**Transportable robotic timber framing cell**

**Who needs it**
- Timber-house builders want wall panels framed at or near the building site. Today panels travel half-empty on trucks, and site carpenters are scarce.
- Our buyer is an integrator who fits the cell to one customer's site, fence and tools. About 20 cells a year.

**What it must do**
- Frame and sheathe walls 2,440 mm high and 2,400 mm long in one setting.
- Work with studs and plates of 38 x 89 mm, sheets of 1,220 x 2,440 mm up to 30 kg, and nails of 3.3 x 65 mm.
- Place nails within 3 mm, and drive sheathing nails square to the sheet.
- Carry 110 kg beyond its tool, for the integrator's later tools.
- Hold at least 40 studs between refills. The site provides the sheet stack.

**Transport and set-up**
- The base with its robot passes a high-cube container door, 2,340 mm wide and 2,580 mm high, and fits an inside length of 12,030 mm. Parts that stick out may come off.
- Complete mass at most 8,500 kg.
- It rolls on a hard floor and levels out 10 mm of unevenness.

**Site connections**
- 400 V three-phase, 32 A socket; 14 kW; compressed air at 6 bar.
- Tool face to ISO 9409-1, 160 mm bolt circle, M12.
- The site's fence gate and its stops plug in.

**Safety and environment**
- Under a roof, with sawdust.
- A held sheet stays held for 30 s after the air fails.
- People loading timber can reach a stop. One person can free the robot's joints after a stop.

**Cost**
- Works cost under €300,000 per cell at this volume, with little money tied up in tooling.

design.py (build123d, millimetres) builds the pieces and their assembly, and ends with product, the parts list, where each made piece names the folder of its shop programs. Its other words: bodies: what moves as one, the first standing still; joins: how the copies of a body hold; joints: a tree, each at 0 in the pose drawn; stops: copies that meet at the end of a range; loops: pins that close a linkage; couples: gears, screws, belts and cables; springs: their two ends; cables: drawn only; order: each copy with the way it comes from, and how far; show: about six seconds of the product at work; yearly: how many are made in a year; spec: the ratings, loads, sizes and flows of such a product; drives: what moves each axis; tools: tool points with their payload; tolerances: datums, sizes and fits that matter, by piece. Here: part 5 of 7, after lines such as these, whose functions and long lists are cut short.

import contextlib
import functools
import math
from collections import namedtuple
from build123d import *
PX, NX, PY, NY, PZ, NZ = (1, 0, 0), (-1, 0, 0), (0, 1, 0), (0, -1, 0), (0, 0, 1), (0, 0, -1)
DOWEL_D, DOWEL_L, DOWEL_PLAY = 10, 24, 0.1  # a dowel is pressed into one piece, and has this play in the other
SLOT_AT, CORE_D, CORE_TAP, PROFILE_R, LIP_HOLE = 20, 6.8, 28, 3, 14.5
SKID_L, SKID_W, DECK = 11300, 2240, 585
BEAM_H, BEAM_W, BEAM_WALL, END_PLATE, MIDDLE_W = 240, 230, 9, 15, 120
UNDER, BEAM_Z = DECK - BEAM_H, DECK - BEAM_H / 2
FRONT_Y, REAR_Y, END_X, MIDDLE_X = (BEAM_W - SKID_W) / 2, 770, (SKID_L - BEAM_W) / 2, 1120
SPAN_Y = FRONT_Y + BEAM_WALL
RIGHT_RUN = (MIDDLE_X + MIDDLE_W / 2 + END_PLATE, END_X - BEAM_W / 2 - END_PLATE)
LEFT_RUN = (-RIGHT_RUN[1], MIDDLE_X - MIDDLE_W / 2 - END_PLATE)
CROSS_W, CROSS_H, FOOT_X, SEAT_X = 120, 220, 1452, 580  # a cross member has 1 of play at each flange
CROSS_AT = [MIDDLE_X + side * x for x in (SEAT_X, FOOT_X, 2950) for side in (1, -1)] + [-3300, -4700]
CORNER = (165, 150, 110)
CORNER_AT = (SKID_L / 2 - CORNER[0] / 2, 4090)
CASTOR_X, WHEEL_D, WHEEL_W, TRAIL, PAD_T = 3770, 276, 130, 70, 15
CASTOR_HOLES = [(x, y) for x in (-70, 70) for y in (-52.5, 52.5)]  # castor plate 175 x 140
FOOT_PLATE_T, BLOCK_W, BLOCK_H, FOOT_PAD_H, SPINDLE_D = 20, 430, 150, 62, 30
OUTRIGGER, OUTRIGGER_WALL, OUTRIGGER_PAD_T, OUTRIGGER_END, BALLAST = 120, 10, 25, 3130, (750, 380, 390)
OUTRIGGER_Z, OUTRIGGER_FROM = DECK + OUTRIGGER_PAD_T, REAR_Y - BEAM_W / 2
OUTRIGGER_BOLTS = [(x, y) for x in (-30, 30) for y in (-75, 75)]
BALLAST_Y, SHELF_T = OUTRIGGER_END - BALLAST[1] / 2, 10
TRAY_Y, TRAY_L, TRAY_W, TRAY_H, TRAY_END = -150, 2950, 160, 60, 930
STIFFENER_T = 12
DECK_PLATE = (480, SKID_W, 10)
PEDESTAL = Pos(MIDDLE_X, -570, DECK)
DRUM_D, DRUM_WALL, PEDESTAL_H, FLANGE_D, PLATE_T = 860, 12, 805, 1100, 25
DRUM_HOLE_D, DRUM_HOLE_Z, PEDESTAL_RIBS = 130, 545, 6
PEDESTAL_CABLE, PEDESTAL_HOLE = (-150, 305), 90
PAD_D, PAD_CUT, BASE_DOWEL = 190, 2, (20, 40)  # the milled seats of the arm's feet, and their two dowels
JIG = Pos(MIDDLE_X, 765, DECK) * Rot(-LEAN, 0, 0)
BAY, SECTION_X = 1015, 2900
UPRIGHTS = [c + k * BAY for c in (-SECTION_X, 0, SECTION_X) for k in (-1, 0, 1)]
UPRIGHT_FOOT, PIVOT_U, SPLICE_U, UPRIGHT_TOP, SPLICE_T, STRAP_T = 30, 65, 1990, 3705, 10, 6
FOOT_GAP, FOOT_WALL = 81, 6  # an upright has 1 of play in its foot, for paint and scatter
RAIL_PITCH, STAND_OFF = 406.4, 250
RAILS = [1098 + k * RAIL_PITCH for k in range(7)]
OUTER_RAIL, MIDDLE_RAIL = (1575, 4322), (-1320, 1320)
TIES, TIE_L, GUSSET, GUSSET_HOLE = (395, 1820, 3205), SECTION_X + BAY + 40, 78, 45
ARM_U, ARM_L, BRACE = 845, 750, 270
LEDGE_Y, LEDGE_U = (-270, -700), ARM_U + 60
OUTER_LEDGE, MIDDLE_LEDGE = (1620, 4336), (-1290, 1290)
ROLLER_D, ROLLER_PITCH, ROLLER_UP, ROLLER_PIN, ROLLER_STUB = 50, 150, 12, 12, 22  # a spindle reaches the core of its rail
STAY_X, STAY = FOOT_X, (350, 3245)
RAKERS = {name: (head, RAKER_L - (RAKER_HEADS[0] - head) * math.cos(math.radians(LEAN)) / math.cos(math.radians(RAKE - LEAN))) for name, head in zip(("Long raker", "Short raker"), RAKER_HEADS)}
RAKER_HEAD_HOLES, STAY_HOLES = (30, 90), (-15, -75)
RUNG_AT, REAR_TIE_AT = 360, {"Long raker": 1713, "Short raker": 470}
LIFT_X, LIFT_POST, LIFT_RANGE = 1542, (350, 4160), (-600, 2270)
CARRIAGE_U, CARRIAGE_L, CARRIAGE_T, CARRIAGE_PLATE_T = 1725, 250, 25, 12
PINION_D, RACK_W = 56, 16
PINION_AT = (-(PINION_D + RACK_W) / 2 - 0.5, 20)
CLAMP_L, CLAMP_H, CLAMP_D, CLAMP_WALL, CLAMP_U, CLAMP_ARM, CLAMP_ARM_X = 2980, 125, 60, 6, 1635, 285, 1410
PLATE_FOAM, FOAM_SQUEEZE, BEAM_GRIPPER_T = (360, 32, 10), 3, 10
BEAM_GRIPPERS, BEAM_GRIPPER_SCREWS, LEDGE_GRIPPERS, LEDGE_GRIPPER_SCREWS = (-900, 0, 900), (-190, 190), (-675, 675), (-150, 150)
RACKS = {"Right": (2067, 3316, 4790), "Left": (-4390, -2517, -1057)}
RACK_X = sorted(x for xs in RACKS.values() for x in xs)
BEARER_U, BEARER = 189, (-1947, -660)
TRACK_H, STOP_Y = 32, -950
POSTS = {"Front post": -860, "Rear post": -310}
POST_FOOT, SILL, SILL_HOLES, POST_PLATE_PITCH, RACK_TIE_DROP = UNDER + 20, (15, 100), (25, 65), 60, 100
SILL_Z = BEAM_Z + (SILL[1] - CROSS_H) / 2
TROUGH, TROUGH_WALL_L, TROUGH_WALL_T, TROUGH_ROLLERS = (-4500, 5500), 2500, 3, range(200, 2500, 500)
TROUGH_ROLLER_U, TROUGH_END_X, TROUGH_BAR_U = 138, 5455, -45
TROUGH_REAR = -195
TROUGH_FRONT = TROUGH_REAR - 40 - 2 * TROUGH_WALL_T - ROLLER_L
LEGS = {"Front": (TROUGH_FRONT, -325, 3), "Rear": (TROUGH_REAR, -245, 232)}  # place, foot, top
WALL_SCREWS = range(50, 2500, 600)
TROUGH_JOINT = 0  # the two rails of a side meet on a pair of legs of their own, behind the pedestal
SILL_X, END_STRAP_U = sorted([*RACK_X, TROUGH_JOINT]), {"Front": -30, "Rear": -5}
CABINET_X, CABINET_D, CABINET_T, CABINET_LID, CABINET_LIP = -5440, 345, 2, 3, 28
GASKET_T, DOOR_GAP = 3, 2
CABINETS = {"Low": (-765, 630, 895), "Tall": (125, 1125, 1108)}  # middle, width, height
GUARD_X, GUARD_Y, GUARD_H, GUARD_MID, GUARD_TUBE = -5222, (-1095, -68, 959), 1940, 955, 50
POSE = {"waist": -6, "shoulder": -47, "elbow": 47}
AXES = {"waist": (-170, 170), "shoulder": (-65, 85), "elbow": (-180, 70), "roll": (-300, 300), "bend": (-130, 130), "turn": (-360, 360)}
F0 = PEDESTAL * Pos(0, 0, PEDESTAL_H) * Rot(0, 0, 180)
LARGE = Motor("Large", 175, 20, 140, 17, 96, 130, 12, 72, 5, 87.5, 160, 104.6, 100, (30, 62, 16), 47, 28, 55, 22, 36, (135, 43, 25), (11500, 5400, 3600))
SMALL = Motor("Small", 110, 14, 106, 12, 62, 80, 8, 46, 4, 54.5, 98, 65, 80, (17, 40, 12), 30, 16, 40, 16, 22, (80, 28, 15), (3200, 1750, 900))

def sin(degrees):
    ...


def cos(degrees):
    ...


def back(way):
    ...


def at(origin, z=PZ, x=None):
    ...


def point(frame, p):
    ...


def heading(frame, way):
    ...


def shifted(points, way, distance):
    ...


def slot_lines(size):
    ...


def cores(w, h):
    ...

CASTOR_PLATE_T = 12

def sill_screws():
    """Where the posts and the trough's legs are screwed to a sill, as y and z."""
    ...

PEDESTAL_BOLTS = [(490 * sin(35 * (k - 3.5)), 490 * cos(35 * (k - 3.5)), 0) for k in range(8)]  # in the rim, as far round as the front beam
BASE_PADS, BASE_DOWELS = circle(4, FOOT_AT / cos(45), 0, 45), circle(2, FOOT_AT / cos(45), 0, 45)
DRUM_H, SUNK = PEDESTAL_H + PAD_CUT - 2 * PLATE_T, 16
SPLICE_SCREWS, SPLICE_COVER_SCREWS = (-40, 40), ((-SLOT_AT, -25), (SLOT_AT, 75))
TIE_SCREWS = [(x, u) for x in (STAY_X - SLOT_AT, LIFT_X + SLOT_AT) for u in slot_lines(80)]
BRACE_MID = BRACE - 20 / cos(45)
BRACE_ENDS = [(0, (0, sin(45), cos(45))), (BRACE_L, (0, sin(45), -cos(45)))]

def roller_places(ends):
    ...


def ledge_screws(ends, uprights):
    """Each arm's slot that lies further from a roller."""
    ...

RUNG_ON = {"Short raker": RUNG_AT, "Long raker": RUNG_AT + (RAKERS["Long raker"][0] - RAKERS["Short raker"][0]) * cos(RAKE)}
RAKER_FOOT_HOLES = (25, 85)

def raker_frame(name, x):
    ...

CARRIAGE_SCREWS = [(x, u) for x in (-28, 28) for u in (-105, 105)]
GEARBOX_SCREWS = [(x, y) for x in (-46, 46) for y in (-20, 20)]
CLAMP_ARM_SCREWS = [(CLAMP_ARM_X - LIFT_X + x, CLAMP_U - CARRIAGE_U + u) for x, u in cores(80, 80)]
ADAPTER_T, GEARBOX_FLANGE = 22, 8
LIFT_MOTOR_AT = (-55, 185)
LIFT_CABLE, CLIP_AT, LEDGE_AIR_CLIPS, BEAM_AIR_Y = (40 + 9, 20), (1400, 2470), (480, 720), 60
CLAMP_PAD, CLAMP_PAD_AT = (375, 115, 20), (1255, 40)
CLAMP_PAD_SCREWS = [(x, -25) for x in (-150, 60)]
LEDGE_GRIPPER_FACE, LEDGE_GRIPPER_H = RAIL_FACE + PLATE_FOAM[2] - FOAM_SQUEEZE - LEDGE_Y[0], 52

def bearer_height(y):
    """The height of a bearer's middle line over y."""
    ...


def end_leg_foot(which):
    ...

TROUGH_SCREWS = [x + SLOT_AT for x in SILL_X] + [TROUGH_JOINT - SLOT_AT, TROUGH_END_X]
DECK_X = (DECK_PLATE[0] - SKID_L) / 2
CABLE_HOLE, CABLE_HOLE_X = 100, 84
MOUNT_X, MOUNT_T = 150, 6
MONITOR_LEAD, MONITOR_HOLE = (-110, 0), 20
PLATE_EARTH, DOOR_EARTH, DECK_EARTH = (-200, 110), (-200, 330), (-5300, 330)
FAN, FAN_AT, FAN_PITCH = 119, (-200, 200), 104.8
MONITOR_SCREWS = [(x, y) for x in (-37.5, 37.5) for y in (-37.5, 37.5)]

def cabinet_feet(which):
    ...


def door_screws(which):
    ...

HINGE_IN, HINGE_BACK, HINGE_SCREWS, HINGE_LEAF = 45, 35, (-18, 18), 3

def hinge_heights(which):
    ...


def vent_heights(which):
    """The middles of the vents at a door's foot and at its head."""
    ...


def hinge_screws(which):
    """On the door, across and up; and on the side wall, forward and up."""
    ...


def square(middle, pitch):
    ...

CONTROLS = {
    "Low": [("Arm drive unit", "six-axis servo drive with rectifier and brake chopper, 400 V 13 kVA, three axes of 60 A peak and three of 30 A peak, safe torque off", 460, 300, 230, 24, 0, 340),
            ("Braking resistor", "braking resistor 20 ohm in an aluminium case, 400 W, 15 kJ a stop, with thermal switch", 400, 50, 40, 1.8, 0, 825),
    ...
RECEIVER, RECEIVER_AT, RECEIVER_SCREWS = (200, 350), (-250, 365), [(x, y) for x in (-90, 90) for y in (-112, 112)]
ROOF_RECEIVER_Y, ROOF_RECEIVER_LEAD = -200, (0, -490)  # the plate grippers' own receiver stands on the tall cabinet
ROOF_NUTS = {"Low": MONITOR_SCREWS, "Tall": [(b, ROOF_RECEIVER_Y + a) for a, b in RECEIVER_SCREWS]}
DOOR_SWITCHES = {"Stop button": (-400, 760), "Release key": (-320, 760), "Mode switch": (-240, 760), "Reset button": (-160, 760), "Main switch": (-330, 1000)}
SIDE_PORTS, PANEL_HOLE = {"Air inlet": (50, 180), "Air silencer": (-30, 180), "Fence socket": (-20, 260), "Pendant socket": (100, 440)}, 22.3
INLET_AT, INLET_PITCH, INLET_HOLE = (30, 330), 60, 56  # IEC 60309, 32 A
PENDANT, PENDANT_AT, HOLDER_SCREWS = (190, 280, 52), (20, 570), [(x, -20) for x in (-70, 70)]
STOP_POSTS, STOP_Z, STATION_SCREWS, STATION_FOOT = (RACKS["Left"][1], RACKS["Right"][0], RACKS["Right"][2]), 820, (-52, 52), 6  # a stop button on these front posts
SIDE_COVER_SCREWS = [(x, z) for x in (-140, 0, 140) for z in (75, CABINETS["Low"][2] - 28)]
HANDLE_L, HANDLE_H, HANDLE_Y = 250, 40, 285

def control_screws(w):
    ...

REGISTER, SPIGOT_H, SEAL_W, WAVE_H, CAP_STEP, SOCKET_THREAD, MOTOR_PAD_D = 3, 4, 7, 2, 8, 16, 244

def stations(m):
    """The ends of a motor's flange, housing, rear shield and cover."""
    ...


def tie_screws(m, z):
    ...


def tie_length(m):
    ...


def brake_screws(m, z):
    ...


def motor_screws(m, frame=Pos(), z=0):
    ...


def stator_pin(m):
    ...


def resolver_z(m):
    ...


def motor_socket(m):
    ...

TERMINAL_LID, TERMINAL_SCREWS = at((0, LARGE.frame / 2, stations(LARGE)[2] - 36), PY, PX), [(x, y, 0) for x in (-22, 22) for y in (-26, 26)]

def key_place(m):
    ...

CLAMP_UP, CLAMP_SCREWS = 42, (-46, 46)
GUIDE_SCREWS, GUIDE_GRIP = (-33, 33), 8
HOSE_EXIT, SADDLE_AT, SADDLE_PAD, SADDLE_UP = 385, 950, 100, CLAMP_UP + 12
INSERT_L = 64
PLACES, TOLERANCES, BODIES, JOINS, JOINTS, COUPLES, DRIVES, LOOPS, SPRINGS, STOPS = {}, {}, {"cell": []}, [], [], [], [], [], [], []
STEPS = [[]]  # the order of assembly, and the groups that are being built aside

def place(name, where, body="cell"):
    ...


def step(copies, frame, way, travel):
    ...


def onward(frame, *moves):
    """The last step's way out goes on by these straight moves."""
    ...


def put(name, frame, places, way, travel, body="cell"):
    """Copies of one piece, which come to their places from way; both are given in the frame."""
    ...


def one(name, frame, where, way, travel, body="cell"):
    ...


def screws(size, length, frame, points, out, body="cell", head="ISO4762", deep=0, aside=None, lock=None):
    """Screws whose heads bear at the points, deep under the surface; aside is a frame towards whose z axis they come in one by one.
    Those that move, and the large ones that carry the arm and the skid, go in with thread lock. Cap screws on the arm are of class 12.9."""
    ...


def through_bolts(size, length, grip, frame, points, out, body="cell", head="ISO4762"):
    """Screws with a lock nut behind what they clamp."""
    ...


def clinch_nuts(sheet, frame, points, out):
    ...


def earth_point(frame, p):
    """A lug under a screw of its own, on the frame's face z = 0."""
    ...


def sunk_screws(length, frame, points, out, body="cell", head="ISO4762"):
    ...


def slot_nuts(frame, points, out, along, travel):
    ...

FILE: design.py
@contextlib.contextmanager
def group(name, frame, way, travel):
    STEPS.append([])
    yield
    steps = STEPS.pop()
    STEPS[-1].append({"group": name, "steps": steps})
    step(["@" + name], frame, way, travel)


def join(kind, copy, *others):
    JOINS.extend([copy, other, kind] for other in others)


def hinge(name, on, moves, frame, axis=PZ, **more):
    JOINTS.append({"name": name, "type": "hinge", "on": on, "moves": moves, "at": tuple(frame.position), "axis": heading(frame, axis), **more})


def slide(name, on, moves, frame, axis, limits):
    JOINTS.append({"name": name, "type": "slide", "on": on, "moves": moves, "at": tuple(frame.position), "axis": heading(frame, axis), "range": limits})


def caps(name, bars, frame, points, out, x):
    for bar, cap in zip(bars, put(name, frame, [at(p, out, x) for p in points], out, 15)):
        join("glue", cap, bar)


WORLD, FOOT_PLATES = Pos(), {}


def h_beam(name, start, along, way):
    """Two channels back to back; the first lies to the left of along."""
    halves = [one(name, WORLD, at(start, along, x), way, 400) for x in (NZ, PZ)]
    join("weld", *halves)
    return halves


def lay_skid():
    middle = h_beam("Middle beam", (MIDDLE_X, FRONT_Y - BEAM_W / 2, BEAM_Z), PY, PZ)
    half = (LEFT_RUN[1] - LEFT_RUN[0]) / 2
    sides, end_plates = {}, {1: [], -1: []}
    for y in (FRONT_Y, REAR_Y):
        if y == REAR_Y:
            across = put("Cross member", WORLD, [at((x, SPAN_Y, BEAM_Z), PY, PX) for x in CROSS_AT], PY, 200)
            sills = put("Rack sill", WORLD, [at((x - 40 - SILL[0] / 2, SPAN_Y, SILL_Z), PY, NX) for x in SILL_X], PY, 200)
        plates = put("Beam end plate", WORLD, [at((x, y, BEAM_Z), PX, PZ) for x in (RIGHT_RUN[0] - END_PLATE, LEFT_RUN[1])], PZ, 300)
        runs = [("Right side beam", RIGHT_RUN[0]), ("Left side beam", LEFT_RUN[0] + half), ("Left side beam", LEFT_RUN[0])]
        beams = []
        for name, x in runs:
            beams.append([one(name, WORLD, at((x, y, BEAM_Z), PX, up), PY, 400) for up in (PZ, NZ)])
            join("weld", *beams[-1])
        outer = put("Beam end plate", WORLD, [at((x, y, BEAM_Z), PX, PZ) for x in (RIGHT_RUN[1], LEFT_RUN[0] - END_PLATE)], PZ, 300)
        join("weld", plates[0], middle[1], *beams[0])
        join("weld", plates[1], middle[0], *beams[1])
        join("weld", outer[0], *beams[0])
        join("weld", outer[1], *beams[2])
        for a, b in zip(beams[1], beams[2]):
            join("weld", a, b)
        sides[y] = beams
        end_plates[1].append(outer[0])
        end_plates[-1].append(outer[1])
    beam_at = lambda x, y: sides[y][0 if x > MIDDLE_X else 1 if x > LEFT_RUN[0] + half else 2]  # front half, rear half
    for x, member in zip(CROSS_AT + SILL_X, across + sills):
        join("weld", member, beam_at(x, FRONT_Y)[1], beam_at(x, REAR_Y)[0])
    ends = {}
    for side in (1, -1):
        ends[side] = h_beam("End beam", (side * END_X, -SKID_W / 2, BEAM_Z), PY, PZ)
        join("weld", ends[side][side < 0], *end_plates[side])
        edge = (SKID_W - CORNER[1]) / 2
        for corner in put("Corner block", WORLD, [Pos(side * CORNER_AT[0], y, UNDER) for y in (edge, -edge)], NZ, 120):
            join("weld", corner, ends[side][side > 0])
        for y, out in ((FRONT_Y, -1), (REAR_Y, 1)):
            x = side * CORNER_AT[1]
            join("weld", one("Corner block", WORLD, Pos(x, y + out * (BEAM_W - CORNER[1]) / 2, UNDER), NZ, 120), beam_at(x, y)[out > 0])
            join("weld", one("Castor pad", WORLD, Pos(side * CASTOR_X, y, UNDER - PAD_T), NZ, 30), *beam_at(side * CASTOR_X, y))
        x = MIDDLE_X + side * FOOT_X
        FOOT_PLATES[x, FRONT_Y] = one("Foot plate", WORLD, Pos(x, FRONT_Y, UNDER - FOOT_PLATE_T), NZ, 30)
        join("weld", FOOT_PLATES[x, FRONT_Y], *beam_at(x, FRONT_Y))
        join("weld", one("Outrigger pad", WORLD, Pos(x, REAR_Y, DECK), PZ, 30), *beam_at(x, REAR_Y))
        flip = Pos(0, 0, -PLATE_T) if side > 0 else Rot(0, 180, 0)
        join("weld", one("Seat plate", PEDESTAL, flip, PZ, 40), middle[side > 0], beam_at(x, FRONT_Y)[1], across[side < 0])
        join("weld", one("Web stiffener", WORLD, at((x - STIFFENER_T / 2, REAR_Y + BEAM_WALL, BEAM_Z), PX, PY), PY, 120), beam_at(x, REAR_Y)[1])
    pivot_y = point(JIG, (0, 40, PIVOT_U))[1]
    for x, foot in zip(UPRIGHTS, put("Upright foot", WORLD, [at((MIDDLE_X + x, pivot_y + 50, DECK), NY, PX) for x in UPRIGHTS], PZ, 100)):
        join("weld", foot, middle[1] if x == 0 else beam_at(MIDDLE_X + x, REAR_Y)[1])
    for x in (TRAY_END - TRAY_L, TRAY_END - 1 - 2 * TRAY_L, 2 * MIDDLE_X - TRAY_END):
        tray = one("Cable tray", WORLD, at((x, TRAY_Y, BEAM_Z - CROSS_H / 2 - TRAY_H), PX, PY), NZ, 100)
        join("weld", tray, *(member for at_x, member in zip(CROSS_AT, across) if x < at_x < x + TRAY_L))
    deck = one("Cabinet deck", WORLD, Pos(DECK_X, 0, DECK), PZ, 30)
    join("weld", deck, *ends[-1])
    top = DECK + DECK_PLATE[2]
    posts = put("Guard post", WORLD, [Pos(GUARD_X, y, top) for y in GUARD_Y], PZ, 100)
    join("weld", deck, *posts)
    for k, bar in enumerate(put("Guard rail", WORLD, [at((GUARD_X, y + GUARD_TUBE / 2, top + GUARD_MID), PY, PX) for y in GUARD_Y[:2]], PX, 100)):
        join("weld", bar, *posts[k:k + 2])
    join("weld", one("Guard top", WORLD, at((GUARD_X, GUARD_Y[0] - GUARD_TUBE / 2, top + GUARD_H - GUARD_TUBE / 2), PY, PX), PZ, 100), *posts)


def lay_foot(x, y):
    under = UNDER - FOOT_PLATE_T
    pad = place("Levelling pad", Pos(x, y, BLOCK_H))
    step([spindle := place("Levelling spindle", Pos(x, y, under)), pad], WORLD, NZ, 30)
    join("rests", FOOT_PLATES[x, y], spindle)
    join("rests", pad, one("Foot block", WORLD, Pos(x, y, 0), NY if y < 0 else PY, 600))


def lay_running_gear():
    for k, (x, y) in enumerate((x, y) for x in (CASTOR_X, -CASTOR_X) for y in (FRONT_Y, REAR_Y)):
        frame, wheel = Pos(x, y, UNDER - PAD_T), f"wheel {k + 1}"
        axle = at((x + TRAIL, y, WHEEL_D / 2), PY, PX)
        step([place("Castor fork", frame), place("Castor hub", axle, wheel), place("Castor tyre", axle, wheel)], WORLD, NY if y < 0 else PY, 400)
        for row, aside in ((CASTOR_HOLES[:2], -40), (CASTOR_HOLES[2:], 80)):
            screws(12, 25, frame, [(a, b, -CASTOR_PLATE_T) for a, b in row], NZ, head="ISO4017")
            onward(WORLD, (aside, 0, 0), (0, math.copysign(400, y), 0))
        hinge(wheel, "cell", wheel, axle)
    for side in (1, -1):
        x, top = MIDDLE_X + side * FOOT_X, OUTRIGGER_Z + OUTRIGGER
        lay_foot(x, FRONT_Y)
        with group(f"outrigger {side}", WORLD, PZ, 600):
            beam = one("Outrigger", WORLD, at((x, OUTRIGGER_FROM, top - OUTRIGGER / 2), PY, NX), PZ, 10)
            leg = one("Outrigger leg", WORLD, Pos(x, BALLAST_Y, UNDER), NZ, 30)
            FOOT_PLATES[x, BALLAST_Y] = one("Foot plate", WORLD, Pos(x, BALLAST_Y, UNDER - FOOT_PLATE_T), NZ, 30)
            join("weld", leg, beam, FOOT_PLATES[x, BALLAST_Y])
            shelf = one("Ballast shelf", WORLD, Pos(x, BALLAST_Y, top), PZ, 30)
            feet = [point(raker_frame(name, 0), (0, 0, length))[1] for name, (_, length) in RAKERS.items()]
            join("weld", beam, shelf, *put("Raker lug", WORLD, [at((x - 40 - SPLICE_T, y, top), PX, PY) for y in feet], PZ, 30))
        screws(16, 30, WORLD, [(x + a, REAR_Y + b, OUTRIGGER_Z + OUTRIGGER_WALL) for a, b in OUTRIGGER_BOLTS], PZ, deep=OUTRIGGER)
        lay_foot(x, BALLAST_Y)


def lay_pedestal():
    with group("pedestal", WORLD, PZ, 100):
        flange = one("Pedestal flange", PEDESTAL, Pos(), PZ, 10)
        drum = one("Pedestal drum", PEDESTAL, Pos(0, 0, PLATE_T), PZ, 50)
        inside = DRUM_D / 2 - DRUM_WALL - 0.05
        for rib in put("Pedestal rib", PEDESTAL, [Rot(0, 0, 30 + 360 * k / PEDESTAL_RIBS) * at((-inside, 6, PLATE_T), NY, PX) for k in range(PEDESTAL_RIBS)], PZ, 800):
            join("weld", rib, flange, drum)
        join("weld", drum, flange, top := one("Pedestal top", PEDESTAL, Pos(0, 0, PLATE_T + DRUM_H), PZ, 50))
    screws(16, 30, PEDESTAL, shifted(PEDESTAL_BOLTS, PZ, PLATE_T - SUNK), PZ, deep=SUNK)
    join("press", top, *put("Base dowel", F0, [Pos(x, y, -BASE_DOWEL[1] / 2) for x, y, _ in BASE_DOWELS], PZ, 30))
    join("press", one("Drum grommet", PEDESTAL, at((DRUM_D / 2, 0, PLATE_T + DRUM_HOLE_Z), PX, PY), PX, 30), drum)
    join("press", one("Pedestal grommet", PEDESTAL, Pos(*PEDESTAL_CABLE, PLATE_T), PZ, 40), flange)


def cabinet_frame(which):
    return Pos(CABINET_X, CABINETS[which][0], DECK + DECK_PLATE[2])


def mount_frame(which):
    return cabinet_frame(which) * at((MOUNT_X, 0, 0), NX, NY)


def door_frame(which):
    return cabinet_frame(which) * at((-CABINET_D / 2 - DOOR_GAP, 0, 0), NX, NY)


def side_frame(which):
    """Inside the wall that the door hangs on."""
    return cabinet_frame(which) * at((0, CABINETS[which][1] / 2 - CABINET_T, 0), PY, NX)


def panel_parts(frame, places):
    for name, (a, b) in places.items():
        one(name, frame, Pos(a, b, CABINET_T), PZ, 60)
        one("Switch nut", frame, Pos(a, b, 0), NZ, 60)


def earth_frames(which):
    """Where the lugs lie on a cabinet's mounting plate and inside its door."""
    return mount_frame(which) * Pos(*PLATE_EARTH, MOUNT_T), door_frame(which) * at((*DOOR_EARTH, 0), NZ, NX)


DECK_LUG = at((*DECK_EARTH, DECK), NZ, NY)


def lay_cabinets():
    earth_point(DECK_LUG, (0, 0))
    for which, (y, w, h) in CABINETS.items():
        frame, mount, front, side = cabinet_frame(which), mount_frame(which), door_frame(which), side_frame(which)
        on_leaf, on_wall = hinge_screws(which)
        with group(f"{which.lower()} cabinet", WORLD, NX, 500):
            floor = one(f"{which} cabinet floor", frame, Pos(), PZ, 10)
            panel = one(f"{which} mounting plate", mount, Pos(), PY, 50)
            with group(f"{which.lower()} shell", frame, PZ, h):
                shell = one(f"{which} cabinet shell", frame, Pos(0, 0, CABINET_LID), PZ, h)
                clinch_nuts(shell, front, [(a, b, -DOOR_GAP - CABINET_T) for a, b in door_screws(which)], NZ)
                onward(frame, (0, 0, h))
                clinch_nuts(shell, side, [(a, b, 0) for a, b in on_wall], NZ)
                onward(frame, (0, 0, h))
                if which == "Low":
                    clinch_nuts(shell, frame, [(a, CABINET_T - w / 2, z) for a, z in SIDE_COVER_SCREWS], PY)
                    onward(frame, (0, 0, h))
            inset = (CABINET_LIP + CABINET_LID) / 2
            lips = put(f"{which} cabinet lip", front, [Pos(0, z, -DOOR_GAP - CABINET_T) for z in (inset, h - inset)], PZ, 20)
            top = Pos(0, 0, h - CABINET_LID)
            with group(f"{which.lower()} roof", frame, PZ, 50):
                clinch_nuts(roof := one(f"{which} cabinet roof", frame, top, PZ, 50), frame * top, [(a, b, 0) for a, b in ROOF_NUTS[which]], NZ)
            join("weld", floor, panel, shell, lips[0])
            join("weld", roof, shell, lips[1])
        screws(8, 12, frame, [(a, b, CABINET_LID) for a, b in cabinet_feet(which)], PZ, head="ISO7380")
        onward(frame, (0, 0, 30), (-CABINET_D, 0, 0))
        join("press", one(f"{which} cable entry", frame, Pos(CABLE_HOLE_X, 0, CABINET_LID), PZ, 30), floor)
        on_plate, on_door = earth_frames(which)
        earth_point(on_plate, (0, 0))
        for name, _, width, _, _, _, a, b in CONTROLS[which]:
            one(name, mount, Pos(a, b, MOUNT_T), PZ, 400)
            screws(6, 10, mount, [(a + c, b + d, MOUNT_T + 3) for c, d in control_screws(width)], PZ)
        if which == "Tall":
            one("Supply inlet", side, Pos(*INLET_AT, CABINET_T), PZ, 60)
            through_bolts(4, 16, CABINET_T + 6, side, [(a, b, CABINET_T + 6) for a, b in square(INLET_AT, INLET_PITCH)], PZ)
            panel_parts(side, SIDE_PORTS)
            pocket = side * Pos(*PENDANT_AT, CABINET_T)
            holder = one("Pendant holder", pocket, Pos(), PZ, 20)
            through_bolts(6, 16, CABINET_T + 3, pocket, [(*q, 3) for q in HOLDER_SCREWS], PZ)
            join("rests", one("Pendant", pocket, Pos(0, 0, 3.5), PY, 90), holder)
            one("Air receiver", mount, Pos(*RECEIVER_AT, MOUNT_T), PZ, 400)
            screws(6, 10, mount, [(RECEIVER_AT[0] + a, RECEIVER_AT[1] + b, MOUNT_T + 3) for a, b in RECEIVER_SCREWS], PZ)
        else:
            one("Side cover", frame, at((0, -w / 2, 0), NY, PX), NY, 20)
            screws(6, 10, frame, [(a, -w / 2 - CABINET_T, z) for a, z in SIDE_COVER_SCREWS], NY, head="ISO7380")
            put("Cabinet handle", frame, [Pos(0, s * HANDLE_Y, h) for s in (-1, 1)], PZ, 20)
            screws(6, 12, frame, [(a * HANDLE_L / 2, s * HANDLE_Y, h - CABINET_LID) for a in (-1, 1) for s in (-1, 1)], NZ, head="ISO7380")
        with group(f"{which.lower()} door", front, PZ, 60):
            door = one(f"{which} cabinet door", front, Pos(), PZ, 30)
            clinch_nuts(door, front, [(a, b, 0) for a, b in on_leaf], NZ)
            join("glue", door, one(f"{which} door gasket", front, Pos(), NZ, 20), *put("Vent filter", front, [Pos(0, z, 0) for z in vent_heights(which)], NZ, 20))
            one("Earth lug", on_door, Pos(), PZ, 10)
            through_bolts(6, 12, CABINET_T + 1, front, [(*DOOR_EARTH, CABINET_T)], PZ)
            if which == "Low":
                one("Cabinet fan", front, at((*FAN_AT, 0), NZ, PX), NZ, 30)
                screws(4, 10, front, [(a, b, CABINET_T) for a, b in square(FAN_AT, FAN_PITCH)], PZ)
            else:
                panel_parts(front, DOOR_SWITCHES)
        screws(6, 12, front, [(a, b, CABINET_T) for a, b in door_screws(which)], PZ, head="ISO7380")
        for z in hinge_heights(which):
            step([place(f"Hinge {leaf} leaf", front * Pos(-w / 2, z, 0)) for leaf in ("side", "door")], front, PZ, 80)
        screws(6, 10, front, [(a, b, CABINET_T + HINGE_LEAF) for a, b in on_leaf], PZ, head="ISO7380")
        screws(6, 10, side, [(a, b, CABINET_T + HINGE_LEAF) for a, b in on_wall], PZ, head="ISO7380")
        if which == "Low":
            join("press", one("Monitor grommet", frame, Pos(*MONITOR_LEAD, h), PZ, 15), roof)
            one("Monitor", frame, Pos(0, 0, h), PZ, 30)
            screws(6, 16, frame, [(a, b, h + 7) for a, b in MONITOR_SCREWS], PZ)
        else:
            join("press", one("Monitor grommet", frame, Pos(*ROOF_RECEIVER_LEAD, h), PZ, 15), roof)
            stand = frame * Pos(0, ROOF_RECEIVER_Y, h) * Rot(0, 0, 90)
            one("Air receiver", stand, Pos(), PZ, 30)
            screws(6, 12, stand, [(*q, 3) for q in RECEIVER_SCREWS], PZ)


def stop_frame(x):
    return at((x - 40, POSTS["Front post"], STOP_Z), NX, NY)


def lay_racks():
    xs, legs = ([x - MIDDLE_X for x in places] for places in (RACK_X, SILL_X))
    for name, y in POSTS.items():
        put(name, WORLD, [Pos(x, y, POST_FOOT) for x in RACK_X], PZ, 300)
    for which, (y, foot, _) in LEGS.items():
        put(f"{which} trough leg", JIG, [Pos(x, y, foot) for x in legs], PZ, 350)
    sunk_screws(80, WORLD, [(x + 40, y, z) for x in SILL_X for y, z in sill_screws() if x in RACK_X or y not in POSTS.values()], PX)
    onward(WORLD, (0, 0, 1200))
    for x in STOP_POSTS:
        station = stop_frame(x)
        slot_nuts(station, [(0, s, 0) for s in STATION_SCREWS], PZ, PY, 330)
        one("Stop station", station, Pos(), PZ, 20)
        screws(8, 16, station, [(0, s, STATION_FOOT) for s in STATION_SCREWS], PZ)
    for side, name in (("Right", "Rear post"), ("Left", "Rear post"), ("Left", "Front post")):
        y, z = POSTS[name] + 20, bearer_height(POSTS[name]) - RACK_TIE_DROP
        slot_nuts(WORLD, [(x + SLOT_AT, y, z) for x in RACKS[side]], PY, PZ, 120)
        one(f"{side} rack tie", WORLD, at((RACKS[side][0] - 40, y + 20, z), PX, NZ), PY, 50)
        screws(8, 50, WORLD, [(x + SLOT_AT, y + 40, z) for x in RACKS[side]], PY, head="ISO7380")
    bearers = put("Bearer", JIG, [at((x, BEARER[0], BEARER_U), PY, NX) for x in xs], PZ, 50)
    put("Post plate", WORLD, [at((x - 40, y, bearer_height(y)), NX, NY) for x in RACK_X for y in POSTS.values()], NX, 20)
    sunk_screws(80, WORLD, [(x + 40, y, bearer_height(y) - drop) for x in RACK_X for y in POSTS.values() for drop in (0, POST_PLATE_PITCH)], PX)
    onward(WORLD, (0, 0, 600))
    for x in xs:
        where = JIG * at((x - SLOT_AT, BEARER[0], BEARER_U + 20), PY, PX)
        step([place("Bearer track", where), place("Track rollers", where)], JIG, NY, 1300)
    # The studs stand on edge on the rollers, against a bracket on each bearer that keeps the first clear of the ledge above
    stops = [(x + SLOT_AT, STOP_Y + GUSSET_HOLE, BEARER_U + 20) for x in xs]
    slot_nuts(JIG, stops, PZ, NY, STOP_Y - BEARER[0] + 70)
    put("Gusset", JIG, [at((x, STOP_Y, u), PY, NX) for x, _, u in stops], PZ, 100)
    screws(8, 20, JIG, shifted(stops, PZ, 10), PZ)
    caps("Flat cap", bearers, JIG, [(x, BEARER[0], BEARER_U) for x in xs], NY, PX)
    caps("Flat cap", bearers, JIG, [(x, BEARER[1], BEARER_U) for x in xs], PY, PX)
    put("Trough bar", JIG, [at((x + SLOT_AT, TROUGH_FRONT + 20, TROUGH_BAR_U), PY, PX) for x in legs], PZ, 350)
    frame = JIG * Pos(-MIDDLE_X, 0, 0)
    starts = range(TROUGH[0], TROUGH[1], TROUGH_WALL_L)
    for which, out in (("Rear", PY), ("Front", NY)):
        y, _, top = LEGS[which]
        face = y - 20 * out[1]
        sunk_screws(50, JIG, [(x + SLOT_AT, y + 20 * out[1], TROUGH_BAR_U) for x in legs], out, head="ISO7380")
        onward(JIG, (100, 0, 0), (0, 0, 900))
        one(f"{which} end leg", frame, Pos(TROUGH_END_X, y, end_leg_foot(which)), PZ, 50)
        slot_nuts(frame, [(TROUGH_END_X + 20, y, END_STRAP_U[which])], PX, PZ, top - END_STRAP_U[which] + 20)
        with group(f"{which.lower()} trough side", frame, out if which == "Front" else PZ, ROLLER_STUB + 8 if which == "Front" else 400):
            for name, x in (("Left trough rail", TROUGH[0]), ("Right trough rail", TROUGH_JOINT)):
                one(name, frame, at((x, y, top + 20), PX, PY), PZ, 50)
            slot_nuts(frame, [(x + s, face, top + 20) for x in starts for s in WALL_SCREWS], back(out), PX, TROUGH[1] - TROUGH[0])
            put(f"{which} trough wall", frame, [at((x, face + TROUGH_WALL_T * (which == "Front"), 0), NY, PX) for x in starts], back(out), 20)
            screws(8, 12, frame, [(x + s, face - TROUGH_WALL_T * out[1], top + 20) for x in starts for s in WALL_SCREWS], back(out), head="ISO7380")
        sunk_screws(50, frame, [(x, y, top + 40) for x in TROUGH_SCREWS], PZ, head="ISO7380")
        if which == "Rear":
            put("Roller", frame, [at((x + s, (TROUGH_FRONT + TROUGH_REAR) / 2, TROUGH_ROLLER_U), PY) for x in starts for s in TROUGH_ROLLERS], NY, ROLLER_STUB + 8)
    one("End strap", frame, at((TROUGH_END_X + 20, 0, 0), PX, PY), PX, 20)
    screws(8, 16, frame, [(TROUGH_END_X + 20 + STRAP_T, LEGS[which][0], u) for which, u in END_STRAP_U.items()], PX, head="ISO7380")


def lay_jig():
    hand = {x: -1 if x < -BAY else 1 for x in UPRIGHTS}  # the stand-offs of the left section take the other slot
    turned_round = lambda x, u: Pos(x, 40, u) * Rot(0, 0, 90 - 90 * hand[x])
    put("Lower upright", JIG, [turned_round(x, UPRIGHT_FOOT) for x in UPRIGHTS], PZ, 100)
    through_bolts(12, 110, grip := FOOT_GAP + 2 * FOOT_WALL, JIG, [(x + grip / 2, 40, PIVOT_U) for x in UPRIGHTS], PX, head="ISO4017")
    put("Upper upright", JIG, [turned_round(x, SPLICE_U) for x in UPRIGHTS], PZ, 50)
    for side in (1, -1):
        put("Splice plate", JIG, [at((x + 40 * side, 40, SPLICE_U), (side, 0, 0), (0, side, 0)) for x in UPRIGHTS], (side, 0, 0), 20)
    for side in (1, -1):
        screws(8, 100, JIG, [(x + side * (40 + SPLICE_T), 40 - side * SLOT_AT, SPLICE_U + u) for x in UPRIGHTS for u in SPLICE_SCREWS], (side, 0, 0))
    gussets = [(x - hand[x] * SLOT_AT, u, up) for x in UPRIGHTS for u in TIES for up in (1, -1)]
    # The ties of both sides end on the middle upright; the right ones have a gusset wherever the stand-offs' screws leave the slot free
    gussets += [(SLOT_AT, u, up) for u in TIES for up in (1, -1) if all(abs(u + up * (40 + GUSSET_HOLE) - height) > GUSSET for height in RAILS)]
    slot_nuts(JIG, [(x, 80, u + up * (40 + GUSSET_HOLE)) for x, u, up in gussets], PY, PZ, UPRIGHT_TOP)
    knee = ARM_U - 40 - BRACE_MID
    slot_nuts(JIG, [(x + s, 0, knee) for x in UPRIGHTS for s in slot_lines(80)], NY, PZ, UPRIGHT_TOP)
    bridged = [(x + a, 0, SPLICE_U + u) for x in UPRIGHTS for a, u in SPLICE_COVER_SCREWS]
    slot_nuts(JIG, bridged, NY, PZ, UPRIGHT_TOP - SPLICE_U + 60)
    put("Splice cover", JIG, [at((x, 0, SPLICE_U), NY, PX) for x in UPRIGHTS], NY, 20)
    screws(8, 16, JIG, shifted(bridged, NY, STRAP_T), NY, head="ISO7380")
    rails = [(x + hand[x] * SLOT_AT, u) for x in UPRIGHTS for u in RAILS]
    put("Stand-off", JIG, [at((x, 0, u), NY, PX) for x, u in rails], NY, 30)
    arms = put("Ledge arm", JIG, [at((x, 0, ARM_U), NY, PX) for x in UPRIGHTS], NY, 30)
    sunk_screws(90, JIG, [(x, 80, u) for x, u in rails] + [(x + s, 80, ARM_U + SLOT_AT) for x in UPRIGHTS for s in slot_lines(80)], PY)
    for side in (1, -1):
        put("Tie", JIG, [at((0, 120, u), (side, 0, 0), (0, 0, -side)) for u in TIES], PY, 100)
        for x in sorted({x for x, _, _ in gussets if x * side > 0}, key=abs):
            put("Slot nut", JIG, [at((x, 140, u + 40 * up), (0, 0, up), PX) for at_x, u, up in gussets if at_x == x], (side, 0, 0), TIE_L - abs(x) + 20)
    for up in (1, -1):
        mine = [(x, u + 40 * up) for x, u, way in gussets if way == up]
        put("Gusset", JIG, [at((x, 80, u), (0, 0, up), (up, 0, 0)) for x, u in mine], PY, 100)
        screws(8, 20, JIG, [(x, 90, u + up * GUSSET_HOLE) for x, u in mine], PY)
        screws(8, 20, JIG, [(x, 140, u + up * 10) for x, u in mine], (0, 0, up))
    slot_nuts(JIG, [(x + s, -BRACE_MID, ARM_U - 40) for x in UPRIGHTS for s in slot_lines(80)], NZ, NY, ARM_L)
    braces = [at((x, 0, knee), (0, -sin(45), cos(45)), NX) for x in UPRIGHTS]
    put("Knee brace", JIG, braces, (0, -sin(45), -cos(45)), 60)
    for z, out in BRACE_ENDS:
        screws(8, 20, JIG, [point(b, q) for b in braces for q in shifted([(s, 0, z) for s in slot_lines(80)], out, 10)], heading(braces[0], out), deep=60)
    sections = [("Outer", OUTER_RAIL, OUTER_LEDGE, UPRIGHTS[6:], -1), ("Middle", MIDDLE_RAIL, MIDDLE_LEDGE, UPRIGHTS[3:6], 1), ("Outer", OUTER_RAIL, OUTER_LEDGE, UPRIGHTS[6:], 1)]
    for which, (start, end), ledge, uprights, side in sections:
        out, lime = (side, 0, 0), "Small cap" if which == "Outer" else "Grey cap"
        fixings = [side * x for x in ledge_screws(ledge, uprights)]
        slot_nuts(JIG, [(x, y, ARM_U + 40) for x in fixings for y in LEDGE_Y], PZ, NY, ARM_L)
        for y in LEDGE_Y:
            bar = one(f"{which} ledge rail", JIG, at((side * ledge[0], y, LEDGE_U), out, (0, side, 0)), NY, ARM_L)
            if holds := which == "Middle" and y == LEDGE_Y[0]:
                held = [(x + s, y, LEDGE_U + 20) for x in LEDGE_GRIPPERS for s in LEDGE_GRIPPER_SCREWS]
                for q in held:
                    slot_nuts(JIG, [q], PZ, PX, ledge[1] - q[0] + 20)
            screws(8, 50, JIG, [(x, y, LEDGE_U + 20) for x in fixings], PZ, head="ISO7380")
            caps(lime, [bar], JIG, [(side * ledge[1], y, LEDGE_U)], out, PY)
            if y == LEDGE_Y[0]:
                put("Roller", JIG, [at((side * x, sum(LEDGE_Y) / 2, LEDGE_U + ROLLER_UP), PY) for x in roller_places(ledge)], NY, ARM_L)
            if holds:
                for x in LEDGE_GRIPPERS:
                    face = at((x, y + LEDGE_GRIPPER_FACE, LEDGE_U + 20 + LEDGE_GRIPPER_H - PLATE_FOAM[1] / 2), NY, PX)
                    join("glue", one("Ledge gripper", JIG, Pos(x, y, LEDGE_U + 20), PZ, 60), one("Plate gripper foam", JIG, face, NY, 20))
                screws(8, 60, JIG, shifted(held, PZ, LEDGE_GRIPPER_H), PZ, head="ISO7380")
        y = -STAND_OFF - 20
        bars = put(f"{which} rail", JIG, [at((side * start, y, u), out, (0, 0, -side)) for u in RAILS], NY, 50)
        sunk_screws(50, JIG, [(side * (x + SLOT_AT), y - 20, u) for x in uprights for u in RAILS], NY, head="ISO7380")
        put(f"{which} roller strip", JIG, [at((side * start, y - 20, u), out, (0, 0, -side)) for u in RAILS], PX, end - start + 10)
        caps("Grey cap", bars, JIG, [(side * start, y, u) for u in RAILS], back(out), PY)
        caps(lime, bars, JIG, [(side * end, y, u) for u in RAILS], out, PY)
    caps("Large cap", arms, JIG, [(x, -ARM_L, ARM_U) for x in UPRIGHTS], NY, PX)
    for u in LEDGE_AIR_CLIPS:
        join("clamp", "Lower upright-4", one("Cable clip", JIG, at((40 - BAY, LIFT_CABLE[1], u), PX, PZ), PX, 15))


def lay_rakers():
    xs = (STAY_X, -STAY_X)
    with_nuts = [(side * x, 80, u + s) for side in (1, -1) for x, s in TIE_SCREWS[:2] for u in TIES]
    put("Stay", JIG, [Pos(x, 40, STAY[0]) for x in xs], NY, 400)
    slot_nuts(JIG, with_nuts, PY, PZ, STAY[1])
    screws(8, 90, JIG, shifted(with_nuts, PY, 80), PY)
    put("Raker plate", JIG, [at((x - 40 - SPLICE_T, 0, head), PX, PY) for x in xs for head, _ in RAKERS.values()], NX, 20)
    sunk_screws(80, JIG, [(x + 40, 40 + SLOT_AT, head + u) for x in xs for head, _ in RAKERS.values() for u in STAY_HOLES], PX)
    for name, (_, length) in RAKERS.items():
        frame = raker_frame(name, 0)
        put(name, frame, [Pos(x, 0, 0) for x in xs], PX, 100)
        sunk_screws(80, frame, [(x + 40, SLOT_AT, z) for x in xs for z in (*RAKER_HEAD_HOLES, *(length - h for h in RAKER_FOOT_HOLES))], PX)
        onward(frame, (60, 0, 0), (0, -1500, 0))
        one("Rear tie", frame, at((40 - STAY_X, 0, REAR_TIE_AT[name]), PX, PY), NY, 120)
        for side in (1, -1):
            sunk_screws(90, frame, [(side * (STAY_X + 40), y, REAR_TIE_AT[name] + SLOT_AT) for y in slot_lines(80)], (side, 0, 0))
    for x in xs:
        one("Rung", raker_frame("Short raker", x), at((0, -40, RUNG_AT), NY, NX), (math.copysign(1, x), 0, 0), 100)
    for name, side in (("Long raker", -1), ("Short raker", 1)):
        sunk_screws(90, raker_frame(name, 0), [(x + s, 40 * side, RUNG_ON[name] - SLOT_AT) for x in xs for s in slot_lines(80)], (0, side, 0))
    for k, x in enumerate(xs, 1):
        join("rests", one("Ballast block", WORLD, Pos(MIDDLE_X + x, BALLAST_Y, OUTRIGGER_Z + OUTRIGGER + SHELF_T), PZ, 50), f"Ballast shelf-{k}")

def lay_clamp_beam():
    body, front = "clamp beam", -CARRIAGE_T - CARRIAGE_PLATE_T
    for which, side in (("Right", 1), ("Left", -1)):
        axis, pinion_body = JIG * Pos(side * LIFT_X, 0, 0), f"{which.lower()} lift pinion"
        car = axis * Pos(0, 0, CARRIAGE_U)
        gear = car * at((side * PINION_AT[0], front - ADAPTER_T, PINION_AT[1]), NY, PX)
        unit = [place("Lift post", axis), place("Lift rack", axis), place("Lift carriage", car, body), place("Lift pinion", gear * Pos(0, 0, 1 + front - ADAPTER_T), pinion_body)]
        post, rack, carriage, pinion = step(unit, JIG, PZ, LIFT_POST[1])
        join("clamp", post, *put("Cable clip", axis, [at((side * 40, y, u), (side, 0, 0), PZ) for y in (LIFT_CABLE[1], BEAM_AIR_Y)[:1 + (side > 0)] for u in CLIP_AT], (side, 0, 0), 15))  # a quarter turn locks each in the slot
        screws(8, 90, JIG, [(side * x, 160, u + s) for x, s in TIE_SCREWS[2:] for u in TIES], PY)
        with group(f"{which.lower()} clamp arm", JIG, NY, 400):
            one("Carriage plate", car, at((0, -CARRIAGE_T, 0), NY, PX) if side > 0 else at((0, front, 0), PY, NX), NY, 20, body)
            one("Clamp arm", JIG, at((side * CLAMP_ARM_X, front, CLAMP_U), NY, PX), NY, 20, body)
            screws(8, 35, car, [(side * x, -CARRIAGE_T, u) for x, u in CLAMP_ARM_SCREWS], PY, body)
        screws(8, 25, car, [(x, front, u) for x, u in CARRIAGE_SCREWS], NY, body)
        one("Gearbox adapter", gear, Pos(0, 0, -ADAPTER_T), PZ, 30, body)
        motor = place("Lift motor", gear * Pos(side * LIFT_MOTOR_AT[0], LIFT_MOTOR_AT[1], 0), body)
        shaft = place("Lift output shaft", gear, pinion_body)
        step([place(f"{which} lift gearbox", gear, body), motor, shaft], gear, PZ, 300)
        join("press", shaft, pinion)
        screws(6, 40, gear, [(x, y, GEARBOX_FLANGE) for x, y in GEARBOX_SCREWS], PZ, body, deep=160)
        hinge(pinion_body, body, pinion_body, gear)
        COUPLES.append({"follows": pinion_body, "drive": "clamp", "ratio": -side * 360 / (math.pi * PINION_D), "between": [pinion, rack], "unit": True})
        if side > 0:
            slide("clamp", "cell", body, car, PZ, LIFT_RANGE)
            STOPS.extend({"joint": "clamp", "at": end, "between": [carriage, post]} for end in LIFT_RANGE)
            DRIVES.append({"joint": "clamp", "by": [motor, shaft], "rated": 1900, "peak": 5000, "speed": 350, "brake": True})  # the left motor is slaved to it and gives as much again
    y = front - CLAMP_ARM
    one("Clamp beam", JIG, at((-CLAMP_L / 2, y - CLAMP_D / 2, CLAMP_U), PX, PY), NY, 100, body)
    screws(8, 25, JIG, [(side * CLAMP_ARM_X + x, y - CLAMP_WALL, CLAMP_U + u) for side in (1, -1) for x, u in cores(80, 80)], NY, body)
    u = CLAMP_U + CLAMP_PAD_AT[1]
    put("Clamp pad", JIG, [at((side * CLAMP_PAD_AT[0], y - CLAMP_D, u), NY, PX) for side in (1, -1)], NY, 30, body)
    screws(6, 30, JIG, [(side * (CLAMP_PAD_AT[0] + x), y - CLAMP_D - CLAMP_PAD[2], u + v) for side in (1, -1) for x, v in CLAMP_PAD_SCREWS], NY, body)
    for x in BEAM_GRIPPERS:
        under = JIG * at((x, y - CLAMP_D / 2, CLAMP_U - CLAMP_H / 2), NZ, PX)
        gripper = one("Beam gripper", under, Pos(), PZ, 50, body)
        screws(6, 16, under, [(s, 0, BEAM_GRIPPER_T) for s in BEAM_GRIPPER_SCREWS], PZ, body, "ISO7380")
        join("glue", gripper, one("Plate gripper foam", under, Pos(0, 0, BEAM_GRIPPER_T), PZ, 20, body))


def put_bearing(name, frame, way, travel, outer_body, inner_body, bore, journal):
    inner, outer = place(f"{name} inner ring", frame, inner_body), place(f"{name} outer ring", frame, outer_body)
    step([inner, outer], frame, way, travel)
    join("press", inner, journal)
    if bore:
        join("press", outer, bore)
    return outer


def plug_frame(m, frame, way):
    """An angled plug's leads leave toward way."""
    return frame * at(*motor_socket(m), PY if m is LARGE else way)


def put_plug(m, frame, body, way):
    one("Straight plug" if m is LARGE else "Angled plug", plug_frame(m, frame, way), Pos(), PZ, 20, body)


def put_motor(m, axis, frame, body, turn=0, fitting=None, fit=True):
    """Builds a motor aside, with what its shaft carries, and screws it on; gives its shaft and the fitting."""
    rotor, spun, name = f"{axis} rotor", frame * Rot(0, 0, turn), m.name
    top, end, rear, _ = stations(m)
    with group(f"{axis} motor", frame, NZ, 320):
        flange = one(f"{name} motor flange", frame, Pos(), NZ, 10, body)
        with group(f"{axis} motor rotor", frame, NZ, 100):
            shaft = one(f"{name} motor shaft", spun, Pos(), PZ, 10, rotor)
            magnets = one(f"{name} rotor", spun, Pos(), PZ, 200, rotor)
            front = put_bearing(f"{name} motor bearing", frame * Pos(0, 0, top - REGISTER), PZ, 100, body, rotor, None, shaft)
            put_bearing(f"{name} motor bearing", frame * Pos(0, 0, end + REGISTER - m.bearing[2]), NZ, 150, body, rotor, None, shaft)
        with group(f"{axis} motor stator", frame, NZ, 300):
            housing = one(f"{name} motor housing", frame, Pos(), NZ, 10, body)
            stator = one(f"{name} stator", frame, Pos(), NZ, 150, body)
            pin = one("Stator pin", frame, at(stator_pin(m), NX), PX, 20, body)
        one(f"{name} wave spring", frame, Pos(0, 0, end + REGISTER - m.bearing[2] - WAVE_H), NZ, 150, body)
        one(f"{name} motor shield", frame, Pos(), NZ, 150, body)
        hub = place(f"{name} brake hub", spun, rotor)
        step([place(f"{name} brake", frame, body), hub], frame, NZ, 120)
        screws(m.tie, m.brake[1] + 12, frame, brake_screws(m, rear - m.brake[1]), NZ, body)
        sensor = one("Resolver rotor", spun, Pos(0, 0, resolver_z(m)), NZ, 30, rotor)
        with group(f"{axis} motor cover", frame, NZ, 110):
            cover = one(f"{name} motor cover", frame, Pos(), NZ, 10, body)
            join("glue", one("Resolver stator", frame, Pos(0, 0, resolver_z(m)), PZ, 100, body), cover)
            one("Motor socket", frame, at(*motor_socket(m)), motor_socket(m)[1], 20, body)
        put(f"{name} tie bolt", frame, [at(q, NZ) for q in tie_screws(m, stations(m)[3] + CAP_STEP)], NZ, tie_length(m) + 15, body)
        if m is LARGE:
            one("Terminal lid", frame * TERMINAL_LID, Pos(), PZ, 10, body)
            screws(4, 10, frame * TERMINAL_LID, shifted(TERMINAL_SCREWS, PZ, 2), PZ, body)
        join("press", flange, front, one(f"{name} motor seal", frame, Pos(), PZ, m.end + 10, body))
        join("press", housing, stator, pin)
        join("glue", sensor, shaft)
        join("press", shaft, magnets, hub, one(f"{name} key", spun, key_place(m), PX, 15, rotor))
        fitted = fitting(spun, rotor, shaft) if fitting else None
    if fit:
        screws(m.bolt, {LARGE: 40, SMALL: 25}[m], frame, motor_screws(m, z=-m.shield), NZ, body)
        put_plug(m, frame, body, NY)
    hinge(rotor, body, rotor, frame)
    MOTORS[axis] = [stator, magnets]
    MOTOR_PLACES.append((m, body, frame))
    return shaft, fitted


MOTORS, MOTOR_PLACES = {}, []


def put_reducer(name, frame, way, bodies, turns=(0, 0)):
    """Case, output and input of one reducer. The input gear comes in with the case and the output, the flanges are sealed with liquid gasket, and the bend reducer is a closed unit with ports of its own"""
    return step([place(f"{name} reducer {part}", frame * Rot(0, 0, turn), body) for part, turn, body in zip(("case", "output", "input"), (0, *turns), bodies)], frame, way, 250)


def drive(axis, on, moves, frame, way, rated, peak, speed):
    hinge(axis, on, moves, frame, way, range=[end - POSE.get(axis, 0) for end in AXES[axis]])
    DRIVES.append({"joint": axis, "by": MOTORS[axis], "rated": rated, "peak": peak, "speed": speed, "brake": True})


def couple(follows, leader, ratio, between, **more):
    COUPLES.append({"follows": follows, "drive": leader, "ratio": ratio, "between": between, **more})


def hose_clamp(frame, where, body, name="Hose clamp", length=12, sheet=0, grips=False):
    """A guide in which the hose slides, or which grips the motors' leads by an insert; on a sheet of that thickness its screws take nuts."""
    heads = [(x, 0, 6) for x in CLAMP_SCREWS]
    lower = one(name, frame * where, Pos(), PZ, 30, body)
    if sheet:
        through_bolts(6, 20, 6 + sheet, frame * where, heads, PZ, body)
    else:
        screws(6, length, frame * where, heads, PZ, body)
    if grips:
        join("clamp", lower, one("Lead insert", frame * where, at((INSERT_L / 2, 0, CLAMP_UP), PX, PY), PZ, 40, body))
    one(f"{name} cap", frame * where, Pos(), PZ, 30, body)
    put("Cap screw", frame * where, [Pos(0, y, (CLAMP_UP if name == "Hose clamp" else SADDLE_UP) + GUIDE_GRIP) for y in GUIDE_SCREWS], PZ, 55, body)


def oil_plugs(frame, ports, body):
    for p, out, _ in ports:
        one("Oil plug", frame, at(p, out), out, 20, body)


def dowels(host, frame, points, out, proud, body):
    """Pressed into the host's face, from which they stand out by proud."""
    join("press", host, *put("Joint dowel", frame, [at(p, out) for p in shifted(points, out, proud - DOWEL_L)], out, DOWEL_L + 5, body))
